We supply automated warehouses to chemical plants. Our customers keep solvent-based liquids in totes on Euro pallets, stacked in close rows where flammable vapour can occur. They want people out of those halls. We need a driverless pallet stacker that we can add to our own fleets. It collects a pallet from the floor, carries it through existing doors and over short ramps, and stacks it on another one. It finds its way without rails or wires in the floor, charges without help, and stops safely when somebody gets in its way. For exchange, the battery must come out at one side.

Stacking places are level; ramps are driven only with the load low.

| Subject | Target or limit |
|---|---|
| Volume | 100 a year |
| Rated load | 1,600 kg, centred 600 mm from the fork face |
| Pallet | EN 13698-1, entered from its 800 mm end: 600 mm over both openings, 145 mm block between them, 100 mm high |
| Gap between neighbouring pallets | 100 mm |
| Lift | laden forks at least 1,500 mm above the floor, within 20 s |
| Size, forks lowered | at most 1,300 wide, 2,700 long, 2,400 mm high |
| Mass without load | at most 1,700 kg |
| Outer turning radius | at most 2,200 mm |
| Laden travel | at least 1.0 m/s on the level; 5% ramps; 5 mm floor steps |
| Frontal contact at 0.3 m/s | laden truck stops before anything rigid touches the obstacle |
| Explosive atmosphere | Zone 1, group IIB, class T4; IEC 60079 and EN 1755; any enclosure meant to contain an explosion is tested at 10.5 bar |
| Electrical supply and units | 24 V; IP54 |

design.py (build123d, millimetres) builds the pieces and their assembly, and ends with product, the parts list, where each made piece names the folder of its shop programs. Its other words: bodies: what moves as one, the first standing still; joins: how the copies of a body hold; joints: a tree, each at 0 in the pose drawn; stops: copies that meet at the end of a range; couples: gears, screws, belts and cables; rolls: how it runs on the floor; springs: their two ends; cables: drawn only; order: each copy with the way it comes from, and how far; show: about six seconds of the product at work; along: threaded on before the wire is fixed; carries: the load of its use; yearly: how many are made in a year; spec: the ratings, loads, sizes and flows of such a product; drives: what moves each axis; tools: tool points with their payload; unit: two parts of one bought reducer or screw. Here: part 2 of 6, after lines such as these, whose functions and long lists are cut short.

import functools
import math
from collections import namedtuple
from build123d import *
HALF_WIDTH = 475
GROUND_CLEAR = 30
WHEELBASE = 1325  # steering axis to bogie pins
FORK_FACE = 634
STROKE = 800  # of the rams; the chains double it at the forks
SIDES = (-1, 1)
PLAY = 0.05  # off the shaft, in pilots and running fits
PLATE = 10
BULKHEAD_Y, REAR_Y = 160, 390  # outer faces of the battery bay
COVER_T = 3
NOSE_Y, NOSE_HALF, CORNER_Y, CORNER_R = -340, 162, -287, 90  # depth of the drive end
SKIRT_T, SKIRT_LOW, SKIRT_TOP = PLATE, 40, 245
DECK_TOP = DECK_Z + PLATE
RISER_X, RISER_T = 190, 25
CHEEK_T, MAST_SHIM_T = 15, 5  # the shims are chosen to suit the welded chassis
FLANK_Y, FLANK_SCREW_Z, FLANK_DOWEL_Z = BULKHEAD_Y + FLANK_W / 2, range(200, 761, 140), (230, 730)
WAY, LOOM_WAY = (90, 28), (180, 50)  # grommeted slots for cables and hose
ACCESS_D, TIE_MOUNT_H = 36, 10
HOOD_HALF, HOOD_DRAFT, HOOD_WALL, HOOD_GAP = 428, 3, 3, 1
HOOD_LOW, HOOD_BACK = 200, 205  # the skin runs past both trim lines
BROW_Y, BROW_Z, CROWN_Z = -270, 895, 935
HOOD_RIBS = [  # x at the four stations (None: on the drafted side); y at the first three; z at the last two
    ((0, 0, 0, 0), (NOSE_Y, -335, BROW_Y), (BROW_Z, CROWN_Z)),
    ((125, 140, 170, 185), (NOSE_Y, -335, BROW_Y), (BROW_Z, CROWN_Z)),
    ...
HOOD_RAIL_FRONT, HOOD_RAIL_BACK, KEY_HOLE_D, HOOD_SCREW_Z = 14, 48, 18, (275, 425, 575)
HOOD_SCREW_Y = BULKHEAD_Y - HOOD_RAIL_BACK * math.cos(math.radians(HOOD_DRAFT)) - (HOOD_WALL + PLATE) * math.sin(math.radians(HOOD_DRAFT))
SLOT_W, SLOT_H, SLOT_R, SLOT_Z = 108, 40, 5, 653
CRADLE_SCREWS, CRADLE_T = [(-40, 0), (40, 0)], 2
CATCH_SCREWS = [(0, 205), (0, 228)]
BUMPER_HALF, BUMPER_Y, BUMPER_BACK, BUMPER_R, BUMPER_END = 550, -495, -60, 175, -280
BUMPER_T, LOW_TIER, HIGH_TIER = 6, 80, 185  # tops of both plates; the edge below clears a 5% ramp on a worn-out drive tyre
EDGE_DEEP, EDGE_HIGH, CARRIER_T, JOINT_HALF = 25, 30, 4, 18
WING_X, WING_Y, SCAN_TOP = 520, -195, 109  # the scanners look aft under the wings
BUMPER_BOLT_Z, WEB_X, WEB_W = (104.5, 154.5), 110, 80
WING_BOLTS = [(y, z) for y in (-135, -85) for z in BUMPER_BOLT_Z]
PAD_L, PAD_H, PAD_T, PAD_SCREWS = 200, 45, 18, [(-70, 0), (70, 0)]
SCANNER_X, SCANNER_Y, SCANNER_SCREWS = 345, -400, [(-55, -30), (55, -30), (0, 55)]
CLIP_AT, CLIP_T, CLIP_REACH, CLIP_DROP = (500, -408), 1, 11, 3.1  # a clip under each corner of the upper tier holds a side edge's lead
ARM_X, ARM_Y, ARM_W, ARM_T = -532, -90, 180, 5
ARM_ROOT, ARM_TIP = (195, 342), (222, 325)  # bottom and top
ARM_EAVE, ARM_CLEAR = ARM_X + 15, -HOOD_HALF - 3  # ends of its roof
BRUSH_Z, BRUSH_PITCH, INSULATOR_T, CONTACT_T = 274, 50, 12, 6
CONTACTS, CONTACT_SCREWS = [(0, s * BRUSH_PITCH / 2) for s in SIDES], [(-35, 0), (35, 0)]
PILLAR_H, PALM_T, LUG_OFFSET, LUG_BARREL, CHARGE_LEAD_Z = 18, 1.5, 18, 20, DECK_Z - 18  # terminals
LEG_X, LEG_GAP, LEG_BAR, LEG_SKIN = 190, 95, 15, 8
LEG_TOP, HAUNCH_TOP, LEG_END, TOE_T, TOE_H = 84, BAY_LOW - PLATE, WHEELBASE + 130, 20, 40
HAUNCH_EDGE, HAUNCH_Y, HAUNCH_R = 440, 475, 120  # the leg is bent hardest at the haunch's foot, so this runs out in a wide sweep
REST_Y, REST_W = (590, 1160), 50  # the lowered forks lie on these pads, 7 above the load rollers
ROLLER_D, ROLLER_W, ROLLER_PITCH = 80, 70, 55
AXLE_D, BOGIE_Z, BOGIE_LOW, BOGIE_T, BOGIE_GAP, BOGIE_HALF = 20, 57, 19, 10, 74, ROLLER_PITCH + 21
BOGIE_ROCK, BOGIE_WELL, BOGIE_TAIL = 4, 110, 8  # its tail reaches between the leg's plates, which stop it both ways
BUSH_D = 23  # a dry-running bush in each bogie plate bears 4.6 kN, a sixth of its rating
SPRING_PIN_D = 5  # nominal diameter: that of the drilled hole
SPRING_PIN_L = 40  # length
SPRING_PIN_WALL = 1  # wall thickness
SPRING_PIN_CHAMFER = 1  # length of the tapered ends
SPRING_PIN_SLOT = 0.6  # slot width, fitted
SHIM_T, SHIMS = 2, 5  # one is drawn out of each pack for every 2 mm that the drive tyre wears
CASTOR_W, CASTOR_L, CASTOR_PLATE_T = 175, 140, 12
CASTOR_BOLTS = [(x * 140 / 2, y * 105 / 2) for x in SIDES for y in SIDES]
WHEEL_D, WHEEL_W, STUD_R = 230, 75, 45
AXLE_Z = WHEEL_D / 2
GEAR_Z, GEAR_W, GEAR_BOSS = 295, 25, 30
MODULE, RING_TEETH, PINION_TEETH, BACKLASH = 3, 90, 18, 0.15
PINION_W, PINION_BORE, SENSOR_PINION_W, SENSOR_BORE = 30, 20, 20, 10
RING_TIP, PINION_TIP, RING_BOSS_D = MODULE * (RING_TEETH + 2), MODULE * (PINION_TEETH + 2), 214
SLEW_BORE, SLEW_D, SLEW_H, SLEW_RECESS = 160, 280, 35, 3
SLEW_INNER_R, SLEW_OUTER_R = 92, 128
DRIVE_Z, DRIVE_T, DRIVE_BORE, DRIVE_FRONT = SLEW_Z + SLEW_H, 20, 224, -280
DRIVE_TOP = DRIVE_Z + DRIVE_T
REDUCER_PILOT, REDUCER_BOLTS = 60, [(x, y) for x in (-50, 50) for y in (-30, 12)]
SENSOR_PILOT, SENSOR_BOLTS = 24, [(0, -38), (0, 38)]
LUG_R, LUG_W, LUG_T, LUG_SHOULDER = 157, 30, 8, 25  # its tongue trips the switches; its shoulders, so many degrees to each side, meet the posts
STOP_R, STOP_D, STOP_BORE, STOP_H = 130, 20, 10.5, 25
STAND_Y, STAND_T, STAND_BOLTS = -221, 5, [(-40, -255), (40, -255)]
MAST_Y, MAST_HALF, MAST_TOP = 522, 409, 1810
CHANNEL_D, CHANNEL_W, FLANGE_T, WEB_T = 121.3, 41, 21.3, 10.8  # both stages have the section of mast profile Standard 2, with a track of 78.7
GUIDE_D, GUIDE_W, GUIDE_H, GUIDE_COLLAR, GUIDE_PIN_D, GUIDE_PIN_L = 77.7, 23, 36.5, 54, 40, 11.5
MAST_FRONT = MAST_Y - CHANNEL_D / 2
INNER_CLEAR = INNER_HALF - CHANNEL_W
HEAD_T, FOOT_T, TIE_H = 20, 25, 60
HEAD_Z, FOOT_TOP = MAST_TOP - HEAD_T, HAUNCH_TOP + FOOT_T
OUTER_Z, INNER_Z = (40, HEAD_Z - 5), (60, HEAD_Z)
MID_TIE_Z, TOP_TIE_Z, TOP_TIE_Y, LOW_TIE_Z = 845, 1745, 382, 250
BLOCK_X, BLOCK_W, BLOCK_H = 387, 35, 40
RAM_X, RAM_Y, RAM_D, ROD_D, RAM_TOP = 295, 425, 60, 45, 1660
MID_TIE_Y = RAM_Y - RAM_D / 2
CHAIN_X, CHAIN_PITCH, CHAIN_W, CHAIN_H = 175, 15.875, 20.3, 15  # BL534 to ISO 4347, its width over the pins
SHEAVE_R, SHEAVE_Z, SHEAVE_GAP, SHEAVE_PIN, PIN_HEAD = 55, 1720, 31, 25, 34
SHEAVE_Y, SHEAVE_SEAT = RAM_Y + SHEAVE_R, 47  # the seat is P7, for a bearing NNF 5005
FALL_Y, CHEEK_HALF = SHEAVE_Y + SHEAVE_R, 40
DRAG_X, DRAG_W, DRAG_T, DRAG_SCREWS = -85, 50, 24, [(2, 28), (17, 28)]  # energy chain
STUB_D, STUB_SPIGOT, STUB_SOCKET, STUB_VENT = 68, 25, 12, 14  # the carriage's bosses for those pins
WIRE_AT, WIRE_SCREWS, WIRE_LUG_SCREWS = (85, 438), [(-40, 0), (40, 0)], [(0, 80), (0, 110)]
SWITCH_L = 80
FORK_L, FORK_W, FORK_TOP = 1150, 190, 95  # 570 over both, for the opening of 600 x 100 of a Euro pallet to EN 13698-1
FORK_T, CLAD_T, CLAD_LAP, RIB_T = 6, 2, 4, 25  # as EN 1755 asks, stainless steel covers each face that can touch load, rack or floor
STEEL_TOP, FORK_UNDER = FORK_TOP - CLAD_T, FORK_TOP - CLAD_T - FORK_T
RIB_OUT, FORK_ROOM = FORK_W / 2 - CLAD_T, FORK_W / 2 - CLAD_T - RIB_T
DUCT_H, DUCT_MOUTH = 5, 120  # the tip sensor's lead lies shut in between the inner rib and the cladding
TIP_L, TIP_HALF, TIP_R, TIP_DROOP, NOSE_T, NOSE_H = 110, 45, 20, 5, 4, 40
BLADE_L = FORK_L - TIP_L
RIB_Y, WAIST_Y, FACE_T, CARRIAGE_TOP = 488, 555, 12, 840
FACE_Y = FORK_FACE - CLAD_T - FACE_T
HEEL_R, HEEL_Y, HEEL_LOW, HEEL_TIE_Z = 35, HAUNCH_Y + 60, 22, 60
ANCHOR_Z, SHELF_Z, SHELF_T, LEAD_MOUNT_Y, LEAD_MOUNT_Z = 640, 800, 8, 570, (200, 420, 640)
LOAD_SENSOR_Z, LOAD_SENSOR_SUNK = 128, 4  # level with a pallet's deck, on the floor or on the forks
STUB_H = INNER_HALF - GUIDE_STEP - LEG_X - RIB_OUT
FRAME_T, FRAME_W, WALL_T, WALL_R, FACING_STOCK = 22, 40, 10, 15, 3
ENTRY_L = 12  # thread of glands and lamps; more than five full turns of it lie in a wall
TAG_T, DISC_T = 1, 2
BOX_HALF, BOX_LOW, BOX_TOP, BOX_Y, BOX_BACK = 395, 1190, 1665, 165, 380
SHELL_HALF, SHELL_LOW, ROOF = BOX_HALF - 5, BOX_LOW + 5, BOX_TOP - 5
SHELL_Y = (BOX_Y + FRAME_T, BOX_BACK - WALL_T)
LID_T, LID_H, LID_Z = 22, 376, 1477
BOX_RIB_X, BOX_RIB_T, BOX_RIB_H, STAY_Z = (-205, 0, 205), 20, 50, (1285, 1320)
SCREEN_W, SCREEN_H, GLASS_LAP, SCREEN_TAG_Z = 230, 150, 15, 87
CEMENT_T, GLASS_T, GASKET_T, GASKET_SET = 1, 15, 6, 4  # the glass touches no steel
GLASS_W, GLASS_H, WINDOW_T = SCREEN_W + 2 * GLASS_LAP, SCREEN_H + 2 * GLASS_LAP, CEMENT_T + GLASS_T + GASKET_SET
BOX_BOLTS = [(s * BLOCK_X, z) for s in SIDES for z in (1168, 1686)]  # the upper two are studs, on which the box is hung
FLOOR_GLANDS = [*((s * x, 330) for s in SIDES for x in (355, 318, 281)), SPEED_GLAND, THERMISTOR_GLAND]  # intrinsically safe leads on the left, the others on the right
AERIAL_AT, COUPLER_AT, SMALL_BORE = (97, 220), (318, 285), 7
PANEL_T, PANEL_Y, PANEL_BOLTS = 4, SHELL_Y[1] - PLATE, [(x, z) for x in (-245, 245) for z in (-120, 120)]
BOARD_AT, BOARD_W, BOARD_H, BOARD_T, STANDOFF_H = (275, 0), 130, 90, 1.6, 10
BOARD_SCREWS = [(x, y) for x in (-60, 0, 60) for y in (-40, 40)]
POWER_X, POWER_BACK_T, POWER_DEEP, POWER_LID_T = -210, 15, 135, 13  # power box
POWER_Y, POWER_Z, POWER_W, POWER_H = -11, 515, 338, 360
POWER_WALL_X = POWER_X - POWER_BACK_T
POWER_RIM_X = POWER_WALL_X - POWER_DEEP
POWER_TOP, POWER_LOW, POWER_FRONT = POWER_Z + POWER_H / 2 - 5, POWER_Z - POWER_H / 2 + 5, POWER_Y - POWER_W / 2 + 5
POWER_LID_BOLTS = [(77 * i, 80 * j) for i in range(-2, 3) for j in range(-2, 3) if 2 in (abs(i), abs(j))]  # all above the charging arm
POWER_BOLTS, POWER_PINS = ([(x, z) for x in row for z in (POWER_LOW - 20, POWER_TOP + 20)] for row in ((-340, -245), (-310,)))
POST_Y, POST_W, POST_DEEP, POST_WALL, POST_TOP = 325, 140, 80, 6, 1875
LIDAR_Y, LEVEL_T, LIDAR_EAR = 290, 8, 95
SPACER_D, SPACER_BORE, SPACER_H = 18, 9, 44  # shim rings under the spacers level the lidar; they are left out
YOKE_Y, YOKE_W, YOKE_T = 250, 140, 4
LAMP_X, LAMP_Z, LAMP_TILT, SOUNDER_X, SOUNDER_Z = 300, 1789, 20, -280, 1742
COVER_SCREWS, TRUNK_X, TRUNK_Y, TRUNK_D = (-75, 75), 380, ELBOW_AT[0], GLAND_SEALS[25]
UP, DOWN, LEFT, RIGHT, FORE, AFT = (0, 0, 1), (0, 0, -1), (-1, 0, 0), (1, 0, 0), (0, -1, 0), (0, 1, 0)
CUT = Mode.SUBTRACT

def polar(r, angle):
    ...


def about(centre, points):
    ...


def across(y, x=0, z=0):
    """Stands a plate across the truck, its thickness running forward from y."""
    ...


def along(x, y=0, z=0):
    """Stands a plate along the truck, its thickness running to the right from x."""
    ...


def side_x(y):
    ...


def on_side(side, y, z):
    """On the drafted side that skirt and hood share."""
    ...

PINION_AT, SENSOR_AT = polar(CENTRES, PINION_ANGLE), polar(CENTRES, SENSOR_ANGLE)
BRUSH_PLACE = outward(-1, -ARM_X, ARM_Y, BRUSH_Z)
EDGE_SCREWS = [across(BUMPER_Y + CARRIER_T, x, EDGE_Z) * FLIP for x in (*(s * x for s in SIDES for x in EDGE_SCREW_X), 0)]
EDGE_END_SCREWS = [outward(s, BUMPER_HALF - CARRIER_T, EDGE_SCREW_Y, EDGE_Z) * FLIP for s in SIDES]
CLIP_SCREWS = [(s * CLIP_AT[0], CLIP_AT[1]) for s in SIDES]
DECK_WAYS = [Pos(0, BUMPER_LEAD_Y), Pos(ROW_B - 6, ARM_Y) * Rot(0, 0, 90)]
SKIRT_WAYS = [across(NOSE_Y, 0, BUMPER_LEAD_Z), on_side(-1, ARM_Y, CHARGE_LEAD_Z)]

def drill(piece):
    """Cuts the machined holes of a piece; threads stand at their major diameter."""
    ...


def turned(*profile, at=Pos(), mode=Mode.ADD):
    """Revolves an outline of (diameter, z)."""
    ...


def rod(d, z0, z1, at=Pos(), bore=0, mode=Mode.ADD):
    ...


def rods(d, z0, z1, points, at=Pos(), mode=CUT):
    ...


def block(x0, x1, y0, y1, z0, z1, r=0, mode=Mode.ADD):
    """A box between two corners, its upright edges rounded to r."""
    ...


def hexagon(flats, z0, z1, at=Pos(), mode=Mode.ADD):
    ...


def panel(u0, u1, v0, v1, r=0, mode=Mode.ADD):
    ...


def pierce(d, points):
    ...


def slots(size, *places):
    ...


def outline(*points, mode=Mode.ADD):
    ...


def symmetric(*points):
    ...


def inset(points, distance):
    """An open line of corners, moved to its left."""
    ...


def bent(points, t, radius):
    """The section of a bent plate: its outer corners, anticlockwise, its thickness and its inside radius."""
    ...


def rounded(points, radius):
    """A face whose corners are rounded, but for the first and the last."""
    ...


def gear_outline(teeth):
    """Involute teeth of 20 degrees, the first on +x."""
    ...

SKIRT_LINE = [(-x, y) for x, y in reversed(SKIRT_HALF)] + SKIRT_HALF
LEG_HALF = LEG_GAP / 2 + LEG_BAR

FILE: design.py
def make_skirt():
    with BuildPart() as part:
        extrude(Pos(0, 0, SKIRT_LOW) * bent(SKIRT_LINE, SKIRT_T, CORNER_R - SKIRT_T), SKIRT_TOP - SKIRT_LOW, UP)
        with BuildSketch(*SKIRT_WAYS):
            SlotOverall(*WAY)
        extrude(amount=-SKIRT_T, mode=CUT)
        rods(ACCESS_D, -SKIRT_T, 0, [polar(STUD_R, -15)], across(NOSE_Y, 0, AXLE_Z))  # at full lock a socket reaches each wheel nut through it
        drill("Skirt")
    return part.part


def make_deck():
    with BuildPart() as part:
        with BuildSketch():
            add(rounded(inset(SKIRT_LINE, SKIRT_T + 0.2), CORNER_R - SKIRT_T))
            panel(-168, 168, -200, 300, 60, CUT)  # the drive is lowered through it
            slots(WAY, *DECK_WAYS)
        extrude(amount=PLATE)
        drill("Deck")
    return part.part


def make_drive_riser():
    with BuildPart() as part:
        with BuildSketch():
            panel(-200, BULKHEAD_Y, DECK_TOP, DRIVE_Z)
            panel(-140, 90, DECK_TOP + 25, DRIVE_Z - 45, 20, CUT)
        extrude(amount=RISER_T)
        drill("Drive riser")
    return part.part


def make_hood_rail():
    with BuildPart() as part:
        with BuildSketch():  # the power lid's rear bolts come out through it
            panel(-HOOD_RAIL_FRONT, HOOD_RAIL_BACK, SKIRT_TOP + 5, POWER_TOP + 20)
            pierce(KEY_HOLE_D, about((POWER_Y - HOOD_SCREW_Y, POWER_Z), POWER_LID_BOLTS[-5:]))
        extrude(amount=PLATE)
        drill("Hood rail")
    return part.part


def make_charging_arm():
    front, back = ARM_Y - ARM_W / 2, ARM_Y + ARM_W / 2
    line = [(-side_x(back), back), (ARM_X, back), (ARM_X, front), (-side_x(front + ARM_T), front)]
    with BuildPart() as part:
        extrude(bent(line, ARM_T, 6), ARM_ROOT[1], UP)
        with BuildSketch(Plane.XZ):  # above the skirt it stands clear of the hood
            outline((ARM_X, ARM_TIP[0]), (ARM_X + 30, ARM_TIP[0]), (ARM_X + 65, ARM_ROOT[0]), (-400, ARM_ROOT[0]), (-400, SKIRT_TOP - 2),
                    (ARM_CLEAR, SKIRT_TOP - 2), (ARM_CLEAR, ARM_ROOT[1]), (ARM_EAVE, ARM_TIP[1]), (ARM_X, ARM_TIP[1]))
        extrude(amount=ARM_W, both=True, mode=Mode.INTERSECT)
        with BuildSketch(BRUSH_PLACE):  # the live screws stand free in this window
            RectangleRounded(100, 76, 8)
        extrude(amount=-ARM_T, mode=CUT)
        drill("Charging arm")
    return part.part


def make_arm_roof():
    with BuildPart() as part:
        with BuildSketch():
            panel(0, ARM_CLEAR - ARM_EAVE, -ARM_W / 2, ARM_W / 2, 3)
        extrude(amount=COVER_T)
    return part.part


def make_charging_insulator():
    with BuildPart() as part:
        with BuildSketch():
            RectangleRounded(ARM_W - 20, 100, 6)
            pierce(20, CONTACTS)  # the terminal pillars pass through, so that no plastic carries contact pressure
        extrude(amount=INSULATOR_T)
        drill("Charging insulator")
    return part.part


def make_charging_contact():
    with BuildPart() as part:
        with BuildSketch():
            RectangleRounded(ARM_W - 30, 30, 5)
        extrude(amount=CONTACT_T)
        drill("Charging contact")
    return part.part


def make_leg_bar():
    start = BULKHEAD_Y + PLATE
    with BuildPart() as part:
        with BuildSketch() as bar:  # the haunch carries the battery and the mast
            outline((start, GROUND_CLEAR), (LEG_END, GROUND_CLEAR), (LEG_END, LEG_TOP - 14), (LEG_END - 50, LEG_TOP),
                    (HAUNCH_Y, LEG_TOP), (HAUNCH_EDGE, HAUNCH_TOP), (start, HAUNCH_TOP))
            fillet(bar.vertices().sort_by_distance((HAUNCH_Y, LEG_TOP))[0], HAUNCH_R)
        extrude(amount=LEG_BAR)
        drill("Leg bar")
    return part.part


def make_leg_plate():
    with BuildPart() as part:
        with BuildSketch():
            panel(-LEG_GAP / 2, LEG_GAP / 2, BULKHEAD_Y + PLATE, WHEELBASE - BOGIE_WELL)
        extrude(amount=LEG_SKIN)
    return part.part


def make_leg_toe():
    with BuildPart() as part:
        with BuildSketch():
            Rectangle(TOE_T, TOE_H)
        extrude(amount=LEG_GAP)
    return part.part


def make_fork_rest():
    with BuildPart() as part:
        with BuildSketch():
            RectangleRounded(REST_W, REST_W, 5)
        extrude(amount=FORK_UNDER - LEG_TOP)
    return part.part


def make_bogie_plate():
    run, rise = polar(1, BOGIE_ROCK)
    half, end = (LEG_TOP - LEG_SKIN - BOGIE_Z) * run - BOGIE_WELL * rise, -BOGIE_WELL - BOGIE_TAIL
    with BuildPart() as part:
        with BuildSketch() as plate:
            outline((-BOGIE_HALF, BOGIE_LOW), (BOGIE_HALF, BOGIE_LOW), (BOGIE_HALF, 60), (20, 78), (-20, 78), (-BOGIE_HALF, BOGIE_Z + half),
                    (end, BOGIE_Z + half), (end, BOGIE_Z - half), (-BOGIE_HALF - 15, BOGIE_Z - half))
            fillet(plate.vertices(), 4)
        extrude(amount=BOGIE_T)
        drill("Bogie plate")
    return part.part


def pin_profile(d, length, play=PLAY):
    d -= play
    return [(0, 0), (d - 2, 0), (d, 1), (d, length - 1), (d - 2, length), (0, length)]


def stub_profile():
    """A spigot for the rib, and a vented socket for the pin of a combined bearing."""
    spigot, low, floor = STUB_SPIGOT - PLAY, -STUB_SOCKET, STUB_H - STUB_SOCKET
    return [(STUB_VENT + 1, low), (spigot - 2, low), (spigot, low + 1), (spigot, 0), (STUB_D - 2, 0), (STUB_D, 1), (STUB_D, STUB_H - 1), (STUB_D - 2, STUB_H),
            (GUIDE_PIN_D + 2, STUB_H), (GUIDE_PIN_D, STUB_H - 1), (GUIDE_PIN_D, floor), (STUB_VENT, floor), (STUB_VENT, low + 0.5)]


def headed_pin_profile(length):
    d = SHEAVE_PIN - PLAY
    return [(0, -5), (PIN_HEAD - 2, -5), (PIN_HEAD, -4), (PIN_HEAD, 0), (d, 0), (d, length - 1), (d - 2, length), (0, length)]


def grooved_profile(bore, tread, groove, z0, z1):
    rim = 2 * SHEAVE_R + 2
    return [(bore + 1, z0), (rim, z0), (rim, -groove / 2), (tread, -groove / 2), (tread, groove / 2), (rim, groove / 2), (rim, z1),
            (bore + 1, z1), (bore, z1 - 0.5), (bore, z0 + 0.5)]


def sleeve_profile(d, bore, high):
    return [(bore, 0), (d - 1, 0), (d, 0.5), (d, high - 0.5), (d - 1, high), (bore, high)]


def pinion_profile(bore, width):
    return [(bore + 1, 0), (PINION_TIP, 0), (PINION_TIP, width), (bore + 1, width), (bore, width - 0.5), (bore, 0.5)]


CHEEK_IN, CHEEK_OUT = CHAIN_X - SHEAVE_GAP / 2 - CHEEK_T, CHAIN_X + SHEAVE_GAP / 2 + CHEEK_T
PULLEY_HEAD_X = DRAG_X + DRAG_W / 2 + 7
PROFILES = {  # of the turned pieces, as (diameter, z)
    "Roller axle": pin_profile(AXLE_D, BOGIE_GAP + 2 * BOGIE_T),
    "Bogie pin": pin_profile(AXLE_D, 2 * LEG_HALF, 0.04),  # f7
    "Carriage stub": stub_profile(),
    "Sheave pin": headed_pin_profile(CHEEK_OUT - CHEEK_IN + 2),
    "Pulley pin": headed_pin_profile(CHEEK_OUT + PULLEY_HEAD_X + 2),
    "Sheave": grooved_profile(SHEAVE_SEAT - 0.04, 2 * SHEAVE_R - CHAIN_H - 0.4, CHAIN_W + 2, -14.5, 14.5),
    "Cable pulley": grooved_profile(SHEAVE_PIN + 0.2, 2 * SHEAVE_R - DRAG_T - 0.4, DRAG_W + 2, -CHEEK_IN - DRAG_X + 0.5, DRAG_W / 2 + 6.5),
    "Levelling spacer": sleeve_profile(SPACER_D, SPACER_BORE, SPACER_H),
    "Stop post": sleeve_profile(STOP_D, STOP_BORE, STOP_H),
    "Ring gear": [(SLEW_BORE + 2, 0), (RING_TIP, 0), (RING_TIP, GEAR_W), (RING_BOSS_D, GEAR_W), (RING_BOSS_D, GEAR_BOSS), (SLEW_BORE + 2, GEAR_BOSS),
                  (SLEW_BORE, GEAR_BOSS - 1), (SLEW_BORE, 1)],
    "Steering pinion": pinion_profile(PINION_BORE, PINION_W),
    "Sensor pinion": pinion_profile(SENSOR_BORE, SENSOR_PINION_W),
}
KEYWAYS = {"Steering pinion": (6, 12.8), "Sensor pinion": (3, 6.4)}  # DIN 6885: width, and reach from the axis


def lathe_piece(name):
    with BuildPart() as part:
        with BuildSketch(Plane.XZ):
            outline(*((d / 2, z) for d, z in PROFILES[name]))
        revolve(axis=Axis.Z)
    return part.part


def make_roller_axle():
    return lathe_piece("Roller axle")


def make_bogie_pin():
    with BuildPart() as part:
        add(lathe_piece("Bogie pin"))
        drill("Bogie pin")
    return part.part


def make_castor_shim():
    with BuildPart() as part:
        with BuildSketch():
            RectangleRounded(CASTOR_W, CASTOR_L, 6)
            for x, y in CASTOR_BOLTS[::2]:  # open slots: it is drawn out forward, with the bolts only slackened
                panel(x - 7, x + 7, y - 7, CASTOR_L, 6, CUT)
        extrude(amount=SHIM_T)
    return part.part


def make_battery_cover():
    with BuildPart() as part:
        with BuildSketch():
            panel(-HALF_WIDTH, HALF_WIDTH, BULKHEAD_Y + PLATE + 1, REAR_Y, 3)
            pierce(5.5, [(s * (HALF_WIDTH - PLATE / 2), FLANK_Y + u) for s in SIDES for u in COVER_SCREWS])
            pierce(20, [(s * TRUNK_X, TRUNK_Y) for s in SIDES])
            pierce(14, [*FLOOR_GLANDS[3:], COUPLER_AT])
        extrude(amount=COVER_T)
    return part.part


# ---------------------------------------------------------------- hood

def blend(corners, t):
    """The point at t, from 0 to 1, of the smooth curve that rounds off a line of corners."""
    spans = len(corners) - 2
    k = min(int(t * spans), spans - 1)
    f, (a, b, c) = t * spans - k, corners[k:k + 3]
    a, c = (a + b) / 2 if k else a, (b + c) / 2 if k < spans - 1 else c
    return a * (1 - f) ** 2 + b * (2 * f * (1 - f)) + c * f ** 2


def hood_ribs():
    """The corners of all ribs, from the hood's left side to its right."""
    ribs = []
    for xs, (y0, y1, y2), (z2, z3) in HOOD_RIBS:
        ys, zs = (y0, y1, y2, HOOD_BACK), (HOOD_LOW, (HOOD_LOW + z2) / 2, z2, z3)
        foot, waist, brow, back = (Vector(p) for p in zip(xs or map(side_x, ys), ys, zs))
        ribs.append([foot, waist, waist + (brow - waist) * 0.75, brow, brow + (back - brow) * 0.22, back])
    return [[Vector(-p.X, p.Y, p.Z) for p in rib] for rib in ribs[:0:-1]] + ribs


def poles(a, b, c, d):
    """The poles of the cubic through four evenly spaced points."""
    return [a, (b * 18 - a * 5 - c * 9 + d * 2) / 6, (c * 18 - d * 5 - b * 9 + a * 2) / 6, d]


def hood_body(wall, past):
    """The solid under the hood's skin, or under its inside; it runs past both trim lines by so much."""
    ribs, thirds, tiny = hood_ribs(), (0, 1 / 3, 2 / 3, 1), 1e-6
    strips, tiers = len(ribs) - 2, len(ribs[0]) - 2

    def skin(u, v):
        return blend([blend(row, u / strips) for row in zip(*ribs)], v / tiers)

    @functools.cache
    def under_skin(u, v):
        p = skin(u, v)
        return p + (skin(u, v + tiny) - p).normalized().cross((skin(u + tiny, v) - p).normalized()).normalized() * wall

    patches = []
    for u in range(strips):
        for v in range(tiers):
            rows = [poles(*(under_skin(u + a, v + b) for b in thirds)) for a in thirds]
            patches.append(Face.make_bezier_surface([poles(*column) for column in zip(*rows)]))
    stock = Solid.make_box(1000, 700, 900, Plane((-500, BULKHEAD_Y - HOOD_GAP + past - 700, SKIRT_TOP + HOOD_GAP - past)))
    return min(stock.split(Shell(patches), Keep.ALL), key=lambda solid: len(solid.faces()))


def make_hood():
    with BuildPart() as part:
        add(hood_body(0, 0))
        add(hood_body(HOOD_WALL, 5), mode=CUT)
        with BuildSketch(across(BROW_Y, 0, SLOT_Z)):  # the depth camera looks through it
            RectangleRounded(SLOT_W, SLOT_H, SLOT_R)
        extrude(amount=BROW_Y - NOSE_Y, mode=CUT)
        drill("Hood")
    return part.part


def make_hood_catch():
    with BuildPart() as part:
        with BuildSketch():
            panel(-20, 20, 192, SKIRT_TOP + 7, 4)
            pierce(5.5, CATCH_SCREWS)
        extrude(amount=COVER_T)
    return part.part


def make_pendant_cradle():
    with BuildPart() as part:
        extrude(along(-70) * bent([(-38, 16), (-38, 0), (38, 0), (38, 16)], CRADLE_T, 2), 140, RIGHT)
        rods(4.5, 0, CRADLE_T, CRADLE_SCREWS)
    return part.part


# ---------------------------------------------------------------- bumper

BUMPER_LINE = [(-BUMPER_HALF, BUMPER_END), (-BUMPER_HALF, BUMPER_Y), (BUMPER_HALF, BUMPER_Y), (BUMPER_HALF, BUMPER_END)]
WING_H = HIGH_TIER - BUMPER_T - LOW_TIER


def make_bumper_top():
    with BuildPart() as part:
        with BuildSketch():
            add(rounded(BUMPER_LINE, BUMPER_R))
            symmetric((BUMPER_HALF, BUMPER_END), (BUMPER_HALF, -160), (450, BUMPER_BACK))
            add(rounded(inset(SKIRT_LINE, -2), CORNER_R + 2), mode=CUT)
            for side in SIDES:
                pierce(6.6, about((side * SCANNER_X, SCANNER_Y), SCANNER_SCREWS))
        extrude(amount=BUMPER_T)
        drill("Bumper top")
    return part.part


def make_bumper_base():
    with BuildPart() as part:
        with BuildSketch():
            add(rounded(BUMPER_LINE, BUMPER_R))
            symmetric((WING_X, BUMPER_END), (WING_X, WING_Y + 15), (450, BUMPER_BACK))
            add(rounded(inset(SKIRT_LINE, -2), CORNER_R + 2), mode=CUT)
            pierce(12, CLIP_SCREWS)  # a driver reaches the clips' screws
        extrude(amount=BUMPER_T)
    return part.part


def make_bumper_wing():
    line = [(side_x(BUMPER_BACK), BUMPER_BACK), (side_x(WING_Y), WING_Y), (WING_X, WING_Y)]
    with BuildPart() as part:
        extrude(Pos(0, 0, LOW_TIER) * bent(line, BUMPER_T, 8), WING_H, UP)
        with BuildSketch(on_side(1, WING_Y, 0)):  # cut away through the bend, across the scan plane
            panel(-20, 20, 0, SCAN_TOP, 3)
        extrude(amount=WING_X, both=True, mode=CUT)
        for y, z in WING_BOLTS:
            rod(11, -1, BUMPER_T + 1, on_side(1, y, z), mode=CUT)
    return part.part


def make_left_bumper_wing():
    with BuildPart() as part:
        add(make_bumper_wing())
        mirror(about=Plane.YZ, mode=Mode.REPLACE)
    return part.part


def make_bumper_web():
    with BuildPart() as part:
        with BuildSketch():  # it holds both tiers to the nose, and keeps the scanners steady
            panel(-WEB_W / 2, WEB_W / 2, LOW_TIER, LOW_TIER + WING_H)
            pierce(11, [(0, z) for z in BUMPER_BOLT_Z])
        extrude(amount=BUMPER_T)
    return part.part


def make_edge_carrier():
    with BuildPart() as part:
        extrude(Pos(0, 0, LOW_TIER - EDGE_HIGH) * bent(BUMPER_LINE, CARRIER_T, BUMPER_R - CARRIER_T), EDGE_HIGH - BUMPER_T, UP)
        for place in EDGE_SCREWS + EDGE_END_SCREWS:
            rod(5.5, -CARRIER_T, 0, place, mode=CUT)
    return part.part


def make_edge_tab():
    with BuildPart() as part:
        with BuildSketch():
            Rectangle(PAD_L, PAD_H)
        extrude(amount=BUMPER_T)
        drill("Edge tab")
    return part.part


# ---------------------------------------------------------------- drive and steering

def make_drive_plate():
    with BuildPart() as part:
        with BuildSketch() as plate:
            symmetric((90, DRIVE_FRONT), (RISER_X + 18, -200), (RISER_X + 18, BULKHEAD_Y - 3))
            fillet(plate.vertices(), 12)
            pierce(DRIVE_BORE, [(0, 0)])
            pierce(REDUCER_PILOT, [PINION_AT])
            pierce(SENSOR_PILOT, [SENSOR_AT])
        extrude(amount=DRIVE_T)
        rod(SLEW_D, 0, SLEW_RECESS, mode=CUT)  # seat of the slewing ring
        drill("Drive plate")
    return part.part


def make_ring_gear():
    with BuildPart() as part:
        extrude(gear_outline(RING_TEETH), GEAR_W, UP)
        rod(RING_BOSS_D, GEAR_W, GEAR_BOSS)
        turned((0, 0), PROFILES["Ring gear"][0], *PROFILES["Ring gear"][:-4:-1], (0, GEAR_BOSS), mode=CUT)
        drill("Ring gear")
    return part.part


def pinion(name, width):
    key, reach = KEYWAYS[name]
    with BuildPart() as part:
        extrude(gear_outline(PINION_TEETH), width, UP)
        turned((0, 0), PROFILES[name][0], *PROFILES[name][:-4:-1], (0, width), mode=CUT)
        block(0, reach, -key / 2, key / 2, 0, width, mode=CUT)
    return part.part


def make_steering_pinion():
    return pinion("Steering pinion", PINION_W)


def make_sensor_pinion():
    return pinion("Sensor pinion", SENSOR_PINION_W)


def make_steering_lug():
    with BuildPart() as part:
        with BuildSketch() as lug:
            symmetric(*(polar(r, 90 - LUG_SHOULDER) for r in (SLEW_INNER_R, STOP_R + 4)), (LUG_W / 2, STOP_R), (LUG_W / 2, LUG_R))
            fillet(lug.vertices(), 3)
        extrude(amount=LUG_T)
        drill("Steering lug")
    return part.part


def make_stop_post():
    return lathe_piece("Stop post")


def make_camera_stand():
    line = [(DRIVE_FRONT + 5, DRIVE_TOP), (STAND_Y, DRIVE_TOP), (STAND_Y, SLOT_Z + 25)]
    with BuildPart() as part:
        extrude(along(-62) * bent(line, STAND_T, 5), 124, RIGHT)
        rods(9, DRIVE_TOP, DRIVE_TOP + STAND_T, STAND_BOLTS)
        drill("Camera stand")
    return part.part


# ---------------------------------------------------------------- mast

def channel():
    """The mast section, its back on the x axis and its flanges toward +y; its rolled corner radii are left out"""
    with BuildSketch() as section:
        panel(-CHANNEL_D / 2, CHANNEL_D / 2, 0, CHANNEL_W)
        panel(FLANGE_T - CHANNEL_D / 2, CHANNEL_D / 2 - FLANGE_T, WEB_T, CHANNEL_W, mode=CUT)
    return section.sketch


def make_outer_upright():
    with BuildPart() as part:
        extrude(Pos(0, 0, OUTER_Z[0]) * channel(), OUTER_Z[1] - OUTER_Z[0])
        drill("Outer upright")
    return part.part


def make_inner_upright():
    with BuildPart() as part:
        extrude(Pos(0, 0, INNER_Z[0]) * channel(), INNER_Z[1] - INNER_Z[0])
        drill("Inner upright")
    return part.part


def make_mast_foot():
    with BuildPart() as part:
        with BuildSketch():
            panel(1 - MAST_HALF, MAST_HALF - 1, REAR_Y + 2, MAST_FRONT)
            panel(CHANNEL_W - MAST_HALF, MAST_HALF - CHANNEL_W, MAST_FRONT - 4, MAST_FRONT, mode=CUT)  # the inner mast passes here
        extrude(amount=FOOT_T)
        drill("Mast foot")
    return part.part


def make_middle_tie():
    with BuildPart() as part:
        with BuildSketch():
            panel(-MAST_HALF, MAST_HALF, MID_TIE_Z - TIE_H / 2, MID_TIE_Z + TIE_H / 2)
        extrude(amount=PLATE)
        drill("Middle tie")
    return part.part


def make_top_tie():
    x = MAST_HALF + PLATE
    line = [(-x, MAST_Y + 30), (-x, TOP_TIE_Y), (x, TOP_TIE_Y), (x, MAST_Y + 30)]
    with BuildPart() as part:
        extrude(Pos(0, 0, TOP_TIE_Z) * bent(line, PLATE, 15), TIE_H / 2, both=True)
        drill("Top tie")
    return part.part


def make_tie_block():
    with BuildPart() as part:
        with BuildSketch():
            Rectangle(BLOCK_W, BLOCK_H)
        extrude(amount=MAST_FRONT - MID_TIE_Y)
    return part.part


def make_box_bracket():
    with BuildPart() as part:
        with BuildSketch():
            Rectangle(BLOCK_W, BLOCK_H)
        extrude(amount=MAST_FRONT - BOX_BACK)
        drill("Box bracket")
    return part.part


def make_mast_head():
    with BuildPart() as part:
        with BuildSketch():
            panel(-MAST_HALF - 15, MAST_HALF + 15, MID_TIE_Y, MAST_Y + 70, 12)
        extrude(amount=HEAD_T)
        drill("Mast head")
    return part.part


def make_head_web():
    with BuildPart() as part:
        with BuildSketch():  # its lower edge stops the carriage
            panel(-INNER_CLEAR, INNER_CLEAR, CARRIAGE_TOP + STROKE, HEAD_Z)
        extrude(amount=FACE_T)
    return part.part


def make_low_tie():
    with BuildPart() as part:
        with BuildSketch():
            Rectangle(2 * INNER_CLEAR, 100)
        extrude(amount=FACE_T)
    return part.part


def make_sheave_cheek():
    with BuildPart() as part:
        with BuildSketch() as cheek:
            panel(-CHEEK_HALF, CHEEK_HALF, -30, HEAD_Z - SHEAVE_Z)
            fillet(cheek.vertices().group_by(Axis.Y)[0], 20)
        extrude(amount=CHEEK_T)
        drill("Sheave cheek")
    return part.part


def make_carriage_stub():
    return lathe_piece("Carriage stub")


def make_sheave():
    return lathe_piece("Sheave")


def make_cable_pulley():
    return lathe_piece("Cable pulley")


def make_sheave_pin():
    return lathe_piece("Sheave pin")


def make_pulley_pin():
    return lathe_piece("Pulley pin")


# ---------------------------------------------------------------- carriage and forks

FORK_TIP = Pos(0, BLADE_L, FORK_TOP - FORK_T) * Rot(-TIP_DROOP, 0, 0)
TIP_ROOT = NOSE_T * math.sin(math.atan((FORK_W / 2 - TIP_HALF) / TIP_L))
TIP = [(FORK_W / 2, TIP_ROOT), (TIP_HALF, TIP_L), (-TIP_HALF, TIP_L), (-FORK_W / 2, TIP_ROOT)]  # it widens to the whole fork
CHIN = (FORK_TIP * Pos(0, 0, -NOSE_H)).position
BLADE_END = [(BLADE_L - 80, GROUND_CLEAR), (CHIN.Y, CHIN.Z), (BLADE_L, FORK_TOP - FORK_T)]  # from the side: it rises to the nose, and leans with it
RIB_SOLE = [(RIB_Y, GROUND_CLEAR + 50), (RIB_Y + 40, HEEL_LOW), *about((FORK_FACE, 0), BLADE_END[:2])]
SHOE_SOLE, SOLE_R = inset(RIB_SOLE, -CLAD_T), 2 * CLAD_T


def carriage_face(lap):
    """The outline of the carriage plate, grown by so much at its sides, its top and its windows."""
    half = LEG_X + FORK_W / 2 + 8 + lap
    with BuildSketch() as face:
        panel(-half, half, FORK_TOP + 2, CARRIAGE_TOP + lap, 6)
        for x, wide, top in ((-LEG_X, 50, ANCHOR_Z - 25), (0, 80, SHELF_Z - 50), (LEG_X, 50, ANCHOR_Z - 25)):
            panel(x - wide + lap, x + wide - lap, 300 + lap, top - lap, 25 - lap, CUT)
    return face.sketch


def make_carriage_plate():
    with BuildPart() as part:
        extrude(carriage_face(0), FACE_T, UP)
        drill("Carriage plate")
    return part.part


def make_carriage_cladding():
    with BuildPart() as part:
        with BuildSketch():
            add(carriage_face(CLAD_LAP))
            pierce(14, [(0, LOAD_SENSOR_Z)])
        extrude(amount=CLAD_T)
    return part.part


def rib_outline(blade_top, top):
    """Upright and blade in one. The heel is a round relief behind the carriage plate, so that no weld crosses it.

    The rated 4.7 kN m of one fork bend the heel's section to 112 MPa, a third of its yield, and the relief's edge to 175.
    """
    with BuildSketch() as rib:
        outline(*RIB_SOLE, *about((FORK_FACE, 0), [BLADE_END[-1], (BLADE_L, top)]), (RIB_Y, top), (RIB_Y, ANCHOR_Z - 20),
                (WAIST_Y, ANCHOR_Z - 90), (WAIST_Y, 360), (RIB_Y, 210))
        fillet([rib.vertices().sort_by_distance(corner)[0] for corner in RIB_SOLE[1:3]], SOLE_R)
        panel(FACE_Y, FORK_FACE + FORK_L, blade_top, top + 1, mode=CUT)
        pierce(2 * HEEL_R, [(FACE_Y, blade_top + HEEL_R)])
    return rib.sketch


def make_fork_rib():
    with BuildPart() as part:
        extrude(rib_outline(STEEL_TOP - CLAD_T, CARRIAGE_TOP), RIB_T, UP)
        drill("Fork rib")
    return part.part


def make_inner_fork_rib():
    with BuildPart() as part:
        with BuildSketch():
            add(rib_outline(STEEL_TOP - DUCT_H, SHELF_Z))
            panel(FORK_FACE + BLADE_L - DUCT_MOUTH, FORK_FACE + FORK_L, FORK_UNDER - 20, FORK_TOP + 20, 10, CUT)  # the lead leaves its duct
        extrude(amount=RIB_T)
    return part.part


def make_fork():
    with BuildPart() as part:
        with BuildSketch():  # the top, welded along both ribs, runs on under the carriage plate and between their uprights
            panel(-FORK_ROOM, FORK_ROOM, HEEL_Y - FORK_FACE, BLADE_L)
        extrude(amount=FORK_T)
    return part.part


def make_heel_tie():
    with BuildPart() as part:
        with BuildSketch():
            panel(RIB_OUT - LEG_X, LEG_X - RIB_OUT, RIB_Y + 30, FACE_Y - 30)
        extrude(amount=PLATE)
    return part.part


def make_fork_cladding():
    half, low = FORK_W / 2, HEEL_LOW - 2 * CLAD_T
    with BuildPart() as part:
        extrude(across(0) * bent([(half, low), (half, FORK_TOP), (-half, FORK_TOP), (-half, low)], CLAD_T, CLAD_T), BLADE_L, AFT)
        with BuildSketch(Plane.YZ):  # its sides reach down to the underside of the shoes
            outline((-FORK_FACE, 0), (BLADE_L, 0), BLADE_END[2], BLADE_END[1], *((p.X - FORK_FACE, p.Y) for p in SHOE_SOLE[:0:-1]))
        extrude(amount=FORK_W, both=True, mode=CUT)
    return part.part


def make_rib_shoe():
    with BuildPart() as part:  # it lies under a rib, from behind the heel to the nose
        extrude(bent(SHOE_SOLE, CLAD_T, SOLE_R), RIB_T, UP)
    return part.part


def make_fork_nose():
    with BuildPart() as part:
        extrude(bent(TIP, NOSE_T, TIP_R - NOSE_T), NOSE_H, DOWN)
        drill("Fork nose")
    return part.part


def make_nose_cap():
    with BuildPart() as part:
        with BuildSketch():
            add(rounded(TIP, TIP_R))
            panel(-FORK_W / 2, FORK_W / 2, 0, TIP_ROOT)
        extrude(amount=FORK_T)
    return part.part


def make_anchor_block():
    with BuildPart() as part:
        with BuildSketch():
            panel(-FORK_ROOM, FORK_ROOM, FALL_Y - 35, FALL_Y + 35)
        extrude(amount=FOOT_T)
        drill("Anchor block")
    return part.part

def make_carriage_shelf():
    half = LEG_X - FORK_ROOM - 8
    with BuildPart() as part:
        with BuildSketch():  # it lies on the inner ribs, and takes the energy chain and the lug of the draw wire
            panel(-half, half, RIB_Y + 12, FACE_Y)
            panel(DRAG_X - 8, DRAG_X + 17, FALL_Y - 8, FALL_Y + 8, 5, CUT)
        extrude(amount=SHELF_T)
        drill("Carriage shelf")
    return part.part


def make_wire_lug():
    with BuildPart() as part:
        with BuildSketch():
            panel(-15, 15, -12, 125, 6)
            pierce(5.5, [(0, 0), *WIRE_LUG_SCREWS])
        extrude(amount=PANEL_T)
    return part.part


# ---------------------------------------------------------------- control box

def make_box_frame():
    with BuildPart() as part:
        with BuildSketch():
            panel(-BOX_HALF, BOX_HALF, BOX_LOW, BOX_TOP, 6)
            with Locations((0, LID_Z)):
                RectangleRounded(2 * (BOX_HALF - FRAME_W), LID_H - 2 * FRAME_W, 10, mode=CUT)
        extrude(amount=FRAME_T)
        drill("Box frame")
    return part.part


def make_box_shell():
    line = [(SHELL_HALF, SHELL_LOW), (SHELL_HALF, ROOF), (-SHELL_HALF, ROOF), (-SHELL_HALF, SHELL_LOW)]
    with BuildPart() as part:
        extrude(across(SHELL_Y[0]) * bent(line, WALL_T, WALL_R), SHELL_Y[1] - SHELL_Y[0], AFT)
        drill("Box shell")
    return part.part


def make_box_floor():
    with BuildPart() as part:
        with BuildSketch():
            panel(WALL_T - SHELL_HALF, SHELL_HALF - WALL_T, *SHELL_Y)
        extrude(amount=WALL_T)
        drill("Box floor")
    return part.part


def make_box_back():
    with BuildPart() as part:
        with BuildSketch():
            panel(-BOX_HALF, BOX_HALF, BOX_LOW, BOX_TOP)
            for x, z in BOX_BOLTS:  # ears
                with Locations((x - math.copysign(12, x), z - math.copysign(20, z - LID_Z))):
                    RectangleRounded(64, 80, 8)
            pierce(13.5, BOX_BOLTS)
        extrude(amount=WALL_T)
    return part.part


def make_box_rib():
    foot, crest = BOX_BACK + BOX_RIB_H / 2, BOX_BACK + BOX_RIB_H
    with BuildPart() as part:
        with BuildSketch():
            outline((BOX_BACK, SHELL_LOW), (foot, SHELL_LOW), (crest, SHELL_LOW + BOX_RIB_H), (crest, ROOF - BOX_RIB_H), (foot, ROOF), (BOX_BACK, ROOF))
        extrude(amount=BOX_RIB_T)
    return part.part


def make_box_stay():
    with BuildPart() as part:
        with BuildSketch():  # it takes the pull of the lid's lower bolts to a rib
            panel(*SHELL_Y, *STAY_Z)
        extrude(amount=WALL_T)
    return part.part


def make_box_lid():
    with BuildPart() as part:
        with BuildSketch():
            RectangleRounded(2 * BOX_HALF, LID_H, 6)
            RectangleRounded(SCREEN_W, SCREEN_H, 5, mode=CUT)
        extrude(amount=LID_T)
        drill("Box lid")
    return part.part


def make_window_frame():
    with BuildPart() as part:
        with BuildSketch():
            RectangleRounded(GLASS_W + 50, GLASS_H + 40, 6)
            RectangleRounded(GLASS_W + 2 * CEMENT_T, GLASS_H + 2 * CEMENT_T, 5 + CEMENT_T, mode=CUT)
        extrude(amount=WINDOW_T)
        drill("Window frame")
    return part.part


def make_window_gasket():
    with BuildPart() as part:
        with BuildSketch():
            RectangleRounded(GLASS_W, GLASS_H, 5)
            RectangleRounded(SCREEN_W, SCREEN_H, 5, mode=CUT)
        extrude(amount=GASKET_T)
    return part.part


def make_panel_bar():
    with BuildPart() as part:
        with BuildSketch():
            Rectangle(40, 300)
        extrude(amount=PLATE)
        drill("Panel bar")
    return part.part


def make_mounting_panel():
    with BuildPart() as part:
        with BuildSketch():
            RectangleRounded(690, 276, 8)
            pierce(6.6, PANEL_BOLTS)
        extrude(amount=PANEL_T)
        drill("Mounting panel")
    return part.part


def make_relay_board():
    with BuildPart() as part:
        with BuildSketch():
            Rectangle(BOARD_W, BOARD_H)
            pierce(3.2, BOARD_SCREWS)
        extrude(amount=BOARD_T)
    return part.part


def make_sensor_post():
    with BuildPart() as part:
        with BuildSketch():
            RectangleRounded(POST_W, POST_DEEP, 2 * POST_WALL)
            RectangleRounded(POST_W - 2 * POST_WALL, POST_DEEP - 2 * POST_WALL, POST_WALL, mode=CUT)
        extrude(amount=POST_TOP - ROOF)
        drill("Sensor post")
    return part.part


def make_post_cap():
    with BuildPart() as part:
        with BuildSketch() as cap:
            back = POST_Y - LIDAR_Y + POST_DEEP / 2
            symmetric((20, -58), (POST_W / 2, back - POST_DEEP - 5), (POST_W / 2, back))
            fillet(cap.vertices(), 2 * POST_WALL)
            pierce(8, [(0, POST_Y - LIDAR_Y)])  # vent
        extrude(amount=LEVEL_T)
        drill("Post cap")
    return part.part


def make_levelling_spacer():
    return lathe_piece("Levelling spacer")


def make_levelling_plate():
    with BuildPart() as part:
        with BuildSketch():
            Circle(75)
            SlotCenterToCenter(2 * LIDAR_EAR, 20)
        extrude(amount=LEVEL_T)
        drill("Levelling plate")
    return part.part


def make_lamp_yoke():
    x, top = YOKE_W / 2 + YOKE_T, LAMP_Z - ROOF + 16
    with BuildPart() as part:
        extrude(across(0) * bent([(-x, top), (-x, 0), (x, 0), (x, top)], YOKE_T, 5), 20, both=True)
        fillet(part.edges().filter_by(Axis.X).group_by(Axis.Z)[-1], 10)
        rods(9, -x, x, [(0, LAMP_Z - ROOF), (0, SOUNDER_Z - ROOF)], along(0))
        drill("Lamp yoke")
    return part.part


def make_rating_plate():
    with BuildPart() as part:
        with BuildSketch():
            RectangleRounded(66, 48, 3)
        extrude(amount=TAG_T)
    return part.part


def make_legend_plate():
    with BuildPart() as part:
        with BuildSketch():
            RectangleRounded(30, 15, 2)
        extrude(amount=TAG_T)
    return part.part


def make_screen_tag():
    with BuildPart() as part:
        with BuildSketch():
            RectangleRounded(54, 14, 2)
        extrude(amount=TAG_T)
    return part.part


def make_number_disc():
    with BuildPart() as part:
        with BuildSketch():
            Circle(55)
        extrude(amount=DISC_T)
    return part.part


# ---------------------------------------------------------------- power box

def make_power_frame():
    with BuildPart() as part:
        with BuildSketch():
            RectangleRounded(POWER_W, POWER_H, 6)
            RectangleRounded(POWER_W - 2 * FRAME_W, POWER_H - 2 * FRAME_W, 10, mode=CUT)
        extrude(amount=FRAME_T)
        drill("Power frame")
    return part.part


def make_power_shell():
    line = [(BULKHEAD_Y - PLATE, POWER_TOP), (POWER_FRONT, POWER_TOP), (POWER_FRONT, POWER_LOW)]
    with BuildPart() as part:
        extrude(along(POWER_RIM_X) * bent(line, WALL_T, WALL_R), POWER_DEEP, RIGHT)
        drill("Power shell")
    return part.part


def make_power_floor():
    with BuildPart() as part:
        with BuildSketch():
            panel(POWER_RIM_X, POWER_WALL_X, POWER_FRONT + WALL_T, BULKHEAD_Y - PLATE)
        extrude(amount=WALL_T)
        drill("Power floor")
    return part.part


def make_power_wall():
    with BuildPart() as part:
        with BuildSketch():  # a flameproof box has no vents: this wall sinks the drives' 110 W of losses, and the box runs 20 K warm
            with Locations((POWER_Y, POWER_Z)):
                RectangleRounded(POWER_W, POWER_H, 6)
        extrude(amount=POWER_BACK_T)
        drill("Power wall")
    return part.part


def make_power_foot():
    with BuildPart() as part:
        with BuildSketch():
            panel(POWER_RIM_X, POWER_WALL_X, POWER_LOW - 43, POWER_TOP + 43, 8)
            pierce(11, POWER_BOLTS)
            pierce(10.4, POWER_PINS)
        extrude(amount=PLATE)
    return part.part


def make_power_lid():
    with BuildPart() as part:
        with BuildSketch():
            RectangleRounded(POWER_W, POWER_H, 6)
        extrude(amount=POWER_LID_T)
        drill("Power lid")
    return part.part


# ---------------------------------------------------------------- standard parts

CAP_HEAD = {3: (5.5, 2.5), 4: (7, 3), 5: (8.5, 4), 6: (10, 5), 8: (13, 6), 10: (16, 8), 12: (18, 10), 16: (24, 14)}  # head, socket
BUTTON_HEAD = {4: (7.6, 2.2, 2.5), 5: (9.5, 2.75, 3), 6: (10.5, 3.3, 4)}  # head, height, socket
NUT = {6: (10, 5.2), 8: (13, 6.8), 12: (18, 10.8), 16: (24, 14.8)}  # flats, height


def shank(d, length):
    return (0, -length), (d - 1, -length), (d, 0.5 - length)


@functools.cache
def make_cap_screw(d, length):
    head, socket = CAP_HEAD[d]
    with BuildPart() as part:
        turned(*shank(d, length), (d, 0), (head, 0), (head, 0.9 * d), (head - 0.2 * d, d), (0, d))
        hexagon(socket, 0.45 * d, d, mode=CUT)
    return part.part


def make_stop_bolt():
    with BuildPart() as part:  # M12 x 60, threaded up to its head
        turned(*shank(12, 60), (12, 0), (17.5, 0), (21, 1), (21, 6.5), (17.5, 7.5), (0, 7.5))
        hexagon(18, -60, 7.5, mode=Mode.INTERSECT)
    return part.part


@functools.cache
def make_button_screw(d, length):
    head, high, socket = BUTTON_HEAD[d]
    with BuildPart() as part:
        turned(*shank(d, length), (d, 0), (head, 0), (head, high), (0, high))
        fillet(part.edges().group_by(Axis.Z)[-1], 0.8 * high)
        hexagon(socket, 0.4 * high, high, mode=CUT)
    return part.part


def make_sunk_screw(d, length):
    with BuildPart() as part:
        turned(*shank(d, length), (d, -0.62 * d), (2.24 * d, 0), (0, 0))
        hexagon(d / 2 + 1, -0.4 * d, 0, mode=CUT)
    return part.part


def make_set_screw(d, length):
    with BuildPart() as part:
        turned(*shank(d, length), (d, 0), (0, 0))
        hexagon(d / 2, -d / 2, 0, mode=CUT)
    return part.part


def make_stud(d, length):
    with BuildPart() as part:
        turned(*shank(d, length), (d, -0.5), (d - 1, 0), (0, 0))
    return part.part


def make_weld_stud():
    with BuildPart() as part:
        turned((0, 0), (7.5, 0), (7.5, 1), (6, 1), (6, 11.5), (5, 12), (0, 12))
    return part.part


@functools.cache
def make_dowel(d, length):
    with BuildPart() as part:
        turned((0, 0), (d - 1, 0), (d, 2), (d, length - 2), (d - 1, length), (0, length))
    return part.part


def make_spring_pin_pin():
    with BuildPart() as pin:
        with Locations((0, 0, -SPRING_PIN_L / 2)):
            Cylinder(SPRING_PIN_D / 2, SPRING_PIN_L)
            chamfer(pin.edges().filter_by(GeomType.CIRCLE), SPRING_PIN_CHAMFER, 0.5 * SPRING_PIN_WALL)
            Cylinder(SPRING_PIN_D / 2 - SPRING_PIN_WALL, SPRING_PIN_L, mode=Mode.SUBTRACT)
        with Locations((0, -SPRING_PIN_D / 2, -SPRING_PIN_L / 2)):
            Box(SPRING_PIN_SLOT, SPRING_PIN_D, SPRING_PIN_L, mode=Mode.SUBTRACT)
    return pin.part


def make_nut(d):
    flats, high = NUT[d]
    with BuildPart() as part:
        hexagon(flats, 0, high)
        rod(d, 0, high, mode=CUT)
    return part.part


def make_ring(d, bore, high):
    with BuildPart() as part:
        rod(d, 0, high, bore=bore)
    return part.part


def make_flange_nut(d, flats, flange, high):
    with BuildPart() as part:
        hexagon(flats, d / 6, high)
        rod(flange, 0, d / 6)
        rod(d, 0, high, mode=CUT)
    return part.part


def make_lock_nut(d, flats):
    with BuildPart() as part:
        hexagon(flats, 0, 4)
        rod(d, 0, 4, mode=CUT)
    return part.part


def make_u_bolt():
    r = RAM_D / 2 + 4
    with BuildPart() as part:
        with BuildSketch(Plane.XZ):
            with Locations((r, 0)):
                Circle(4)
        revolve(axis=Axis.Z, revolution_arc=180)
        rods(8, 0, 52, [(-r, 0), (r, 0)], across(0), Mode.ADD)
    return part.part


@functools.cache
def make_gland(d, bore):
    with BuildPart() as part:
        turned(*shank(d, ENTRY_L), (d, 0), (d + 3, 0), (d + 3, 34), (d - 1, 38), (0, 38))
        hexagon(d + 7, 0, 8)
        hexagon(d + 7, 17, 30)
        rod(bore, -ENTRY_L, 38, mode=CUT)
    return part.part


def make_elbow_gland():
    with BuildPart() as part:
        turned(*shank(25, ENTRY_L), (25, 0), (32, 0), (32, 28), (26, 32), (0, 32))
        down = Pos(0, 0, 18) * Rot(90, 0, 0)
        rod(22, 0, 42, down)
        hexagon(27, 24, 36, down)
        rod(17, -ENTRY_L, 18, mode=CUT)
        rod(TRUNK_D, 4, 42, down, mode=CUT)
    return part.part


def make_aerial_coupler():
    with BuildPart() as part:
        turned(*shank(20, ENTRY_L), (20, 0), (22, 0), (22, 28), (10, 28), (10, 38), (0, 38))
        hexagon(27, 0, 14)
    return part.part


def make_hood_sleeve():
    with BuildPart() as part:  # it takes the screw's preload past the plastic
        turned((6.4, -HOOD_WALL), (9, -HOOD_WALL), (9, 0), (16, 0), (16, 1), (6.4, 1))
    return part.part


def make_grommet(bore, hole):
    with BuildPart() as part:
        turned((bore, -2), (hole + 4, -2), (hole + 4, 0), (hole, 0), (hole, COVER_T), (hole + 4, COVER_T), (hole + 4, COVER_T + 2), (bore, COVER_T + 2))
    return part.part


def make_oval_grommet(width, high):
    with BuildPart() as part:
        with BuildSketch():
            SlotOverall(width, high)
        extrude(amount=PLATE)
        with BuildSketch(Plane.XY.offset(-2), Plane.XY.offset(PLATE)):
            SlotOverall(width + 6, high + 6)
        extrude(amount=2)
        with BuildSketch(Plane.XY.offset(-2)):
            SlotOverall(width - 4, high - 4)
        extrude(amount=PLATE + 4, mode=CUT)
    return part.part


def make_tie_mount():
    with BuildPart() as part:
        block(-10, 10, -10, 10, 0, 3, 2)
        block(-3, 3, -4, 4, 3, TIE_MOUNT_H)
        rod(10, -2.5, 2.5, along(0, 0, TIE_MOUNT_H))
        rod(6.2, -3, 3, along(0, 0, TIE_MOUNT_H), mode=CUT)
    return part.part


def make_lead_clip():
    eye = along(0, -CLIP_REACH, CLIP_DROP)
    with BuildPart() as part:
        block(-6, 6, -CLIP_REACH, 6, 0, CLIP_T)
        rod(2 * CLIP_DROP, -6, 6, eye)
        rod(2 * (CLIP_DROP - CLIP_T), -6, 6, eye, mode=CUT)
        rod(5.3, 0, CLIP_T, mode=CUT)
    return part.part


def make_connector(d, bore):
    with BuildPart() as part:  # socket, coupling ring and plug as one, the cable running through
        turned(*shank(d, ENTRY_L), (d, 0), (d + 3, 0), (d + 3, 22), (d + 12, 22), (d + 12, 42), (d + 3, 42), (d + 3, 60), (d - 2, 66), (0, 66))
        hexagon(d + 7, 0, 8)
        rod(bore, -ENTRY_L, 66, mode=CUT)
    return part.part


def make_terminal_pillar():
    with BuildPart() as part:
        hexagon(10, 0, PILLAR_H)
        rod(6, 0, PILLAR_H, mode=CUT)
    return part.part


def make_cable_lug():
    with BuildPart() as part:
        block(-7, LUG_OFFSET + 7, -7, 7, 0, PALM_T, 6)
        rod(12, PALM_T, LUG_BARREL, Pos(LUG_OFFSET, 0))
        rod(6.4, 0, PALM_T, mode=CUT)
    return part.part


def make_proximity_switch(d=12):
    with BuildPart() as part:  # its face is at z = 0
        turned(*shank(d, SWITCH_L), (d, -0.5), (d - 1, 0), (0, 0))
    return part.part


# ---------------------------------------------------------------- bought wheels and bearings

def tyre(d, width, bore):
    turned((bore, -width / 2), (d - 6, -width / 2), (d, 3 - width / 2), (d, width / 2 - 3), (d - 6, width / 2), (bore, width / 2))


def make_load_roller():
    with BuildPart() as part:
        tyre(ROLLER_D, ROLLER_W, 47)
        rod(48, -20.9, 20.9, bore=40)
    return part.part


def make_roller_bearings():
    with BuildPart() as part:  # two sealed 6204 and their distance sleeve
        rod(28, -BOGIE_GAP / 2, BOGIE_GAP / 2, bore=AXLE_D)
        for z in (-35, 21):
            rod(47 - 2 * PLAY, z, z + 14, bore=AXLE_D)
    return part.part


def make_bogie_bush():
    with BuildPart() as part:
        turned(*sleeve_profile(BUSH_D, AXLE_D, BOGIE_T))
        block(-0.15, 0.15, 0, BUSH_D, 0, BOGIE_T, mode=CUT)  # its joint lies at the top, out of the load
    return part.part
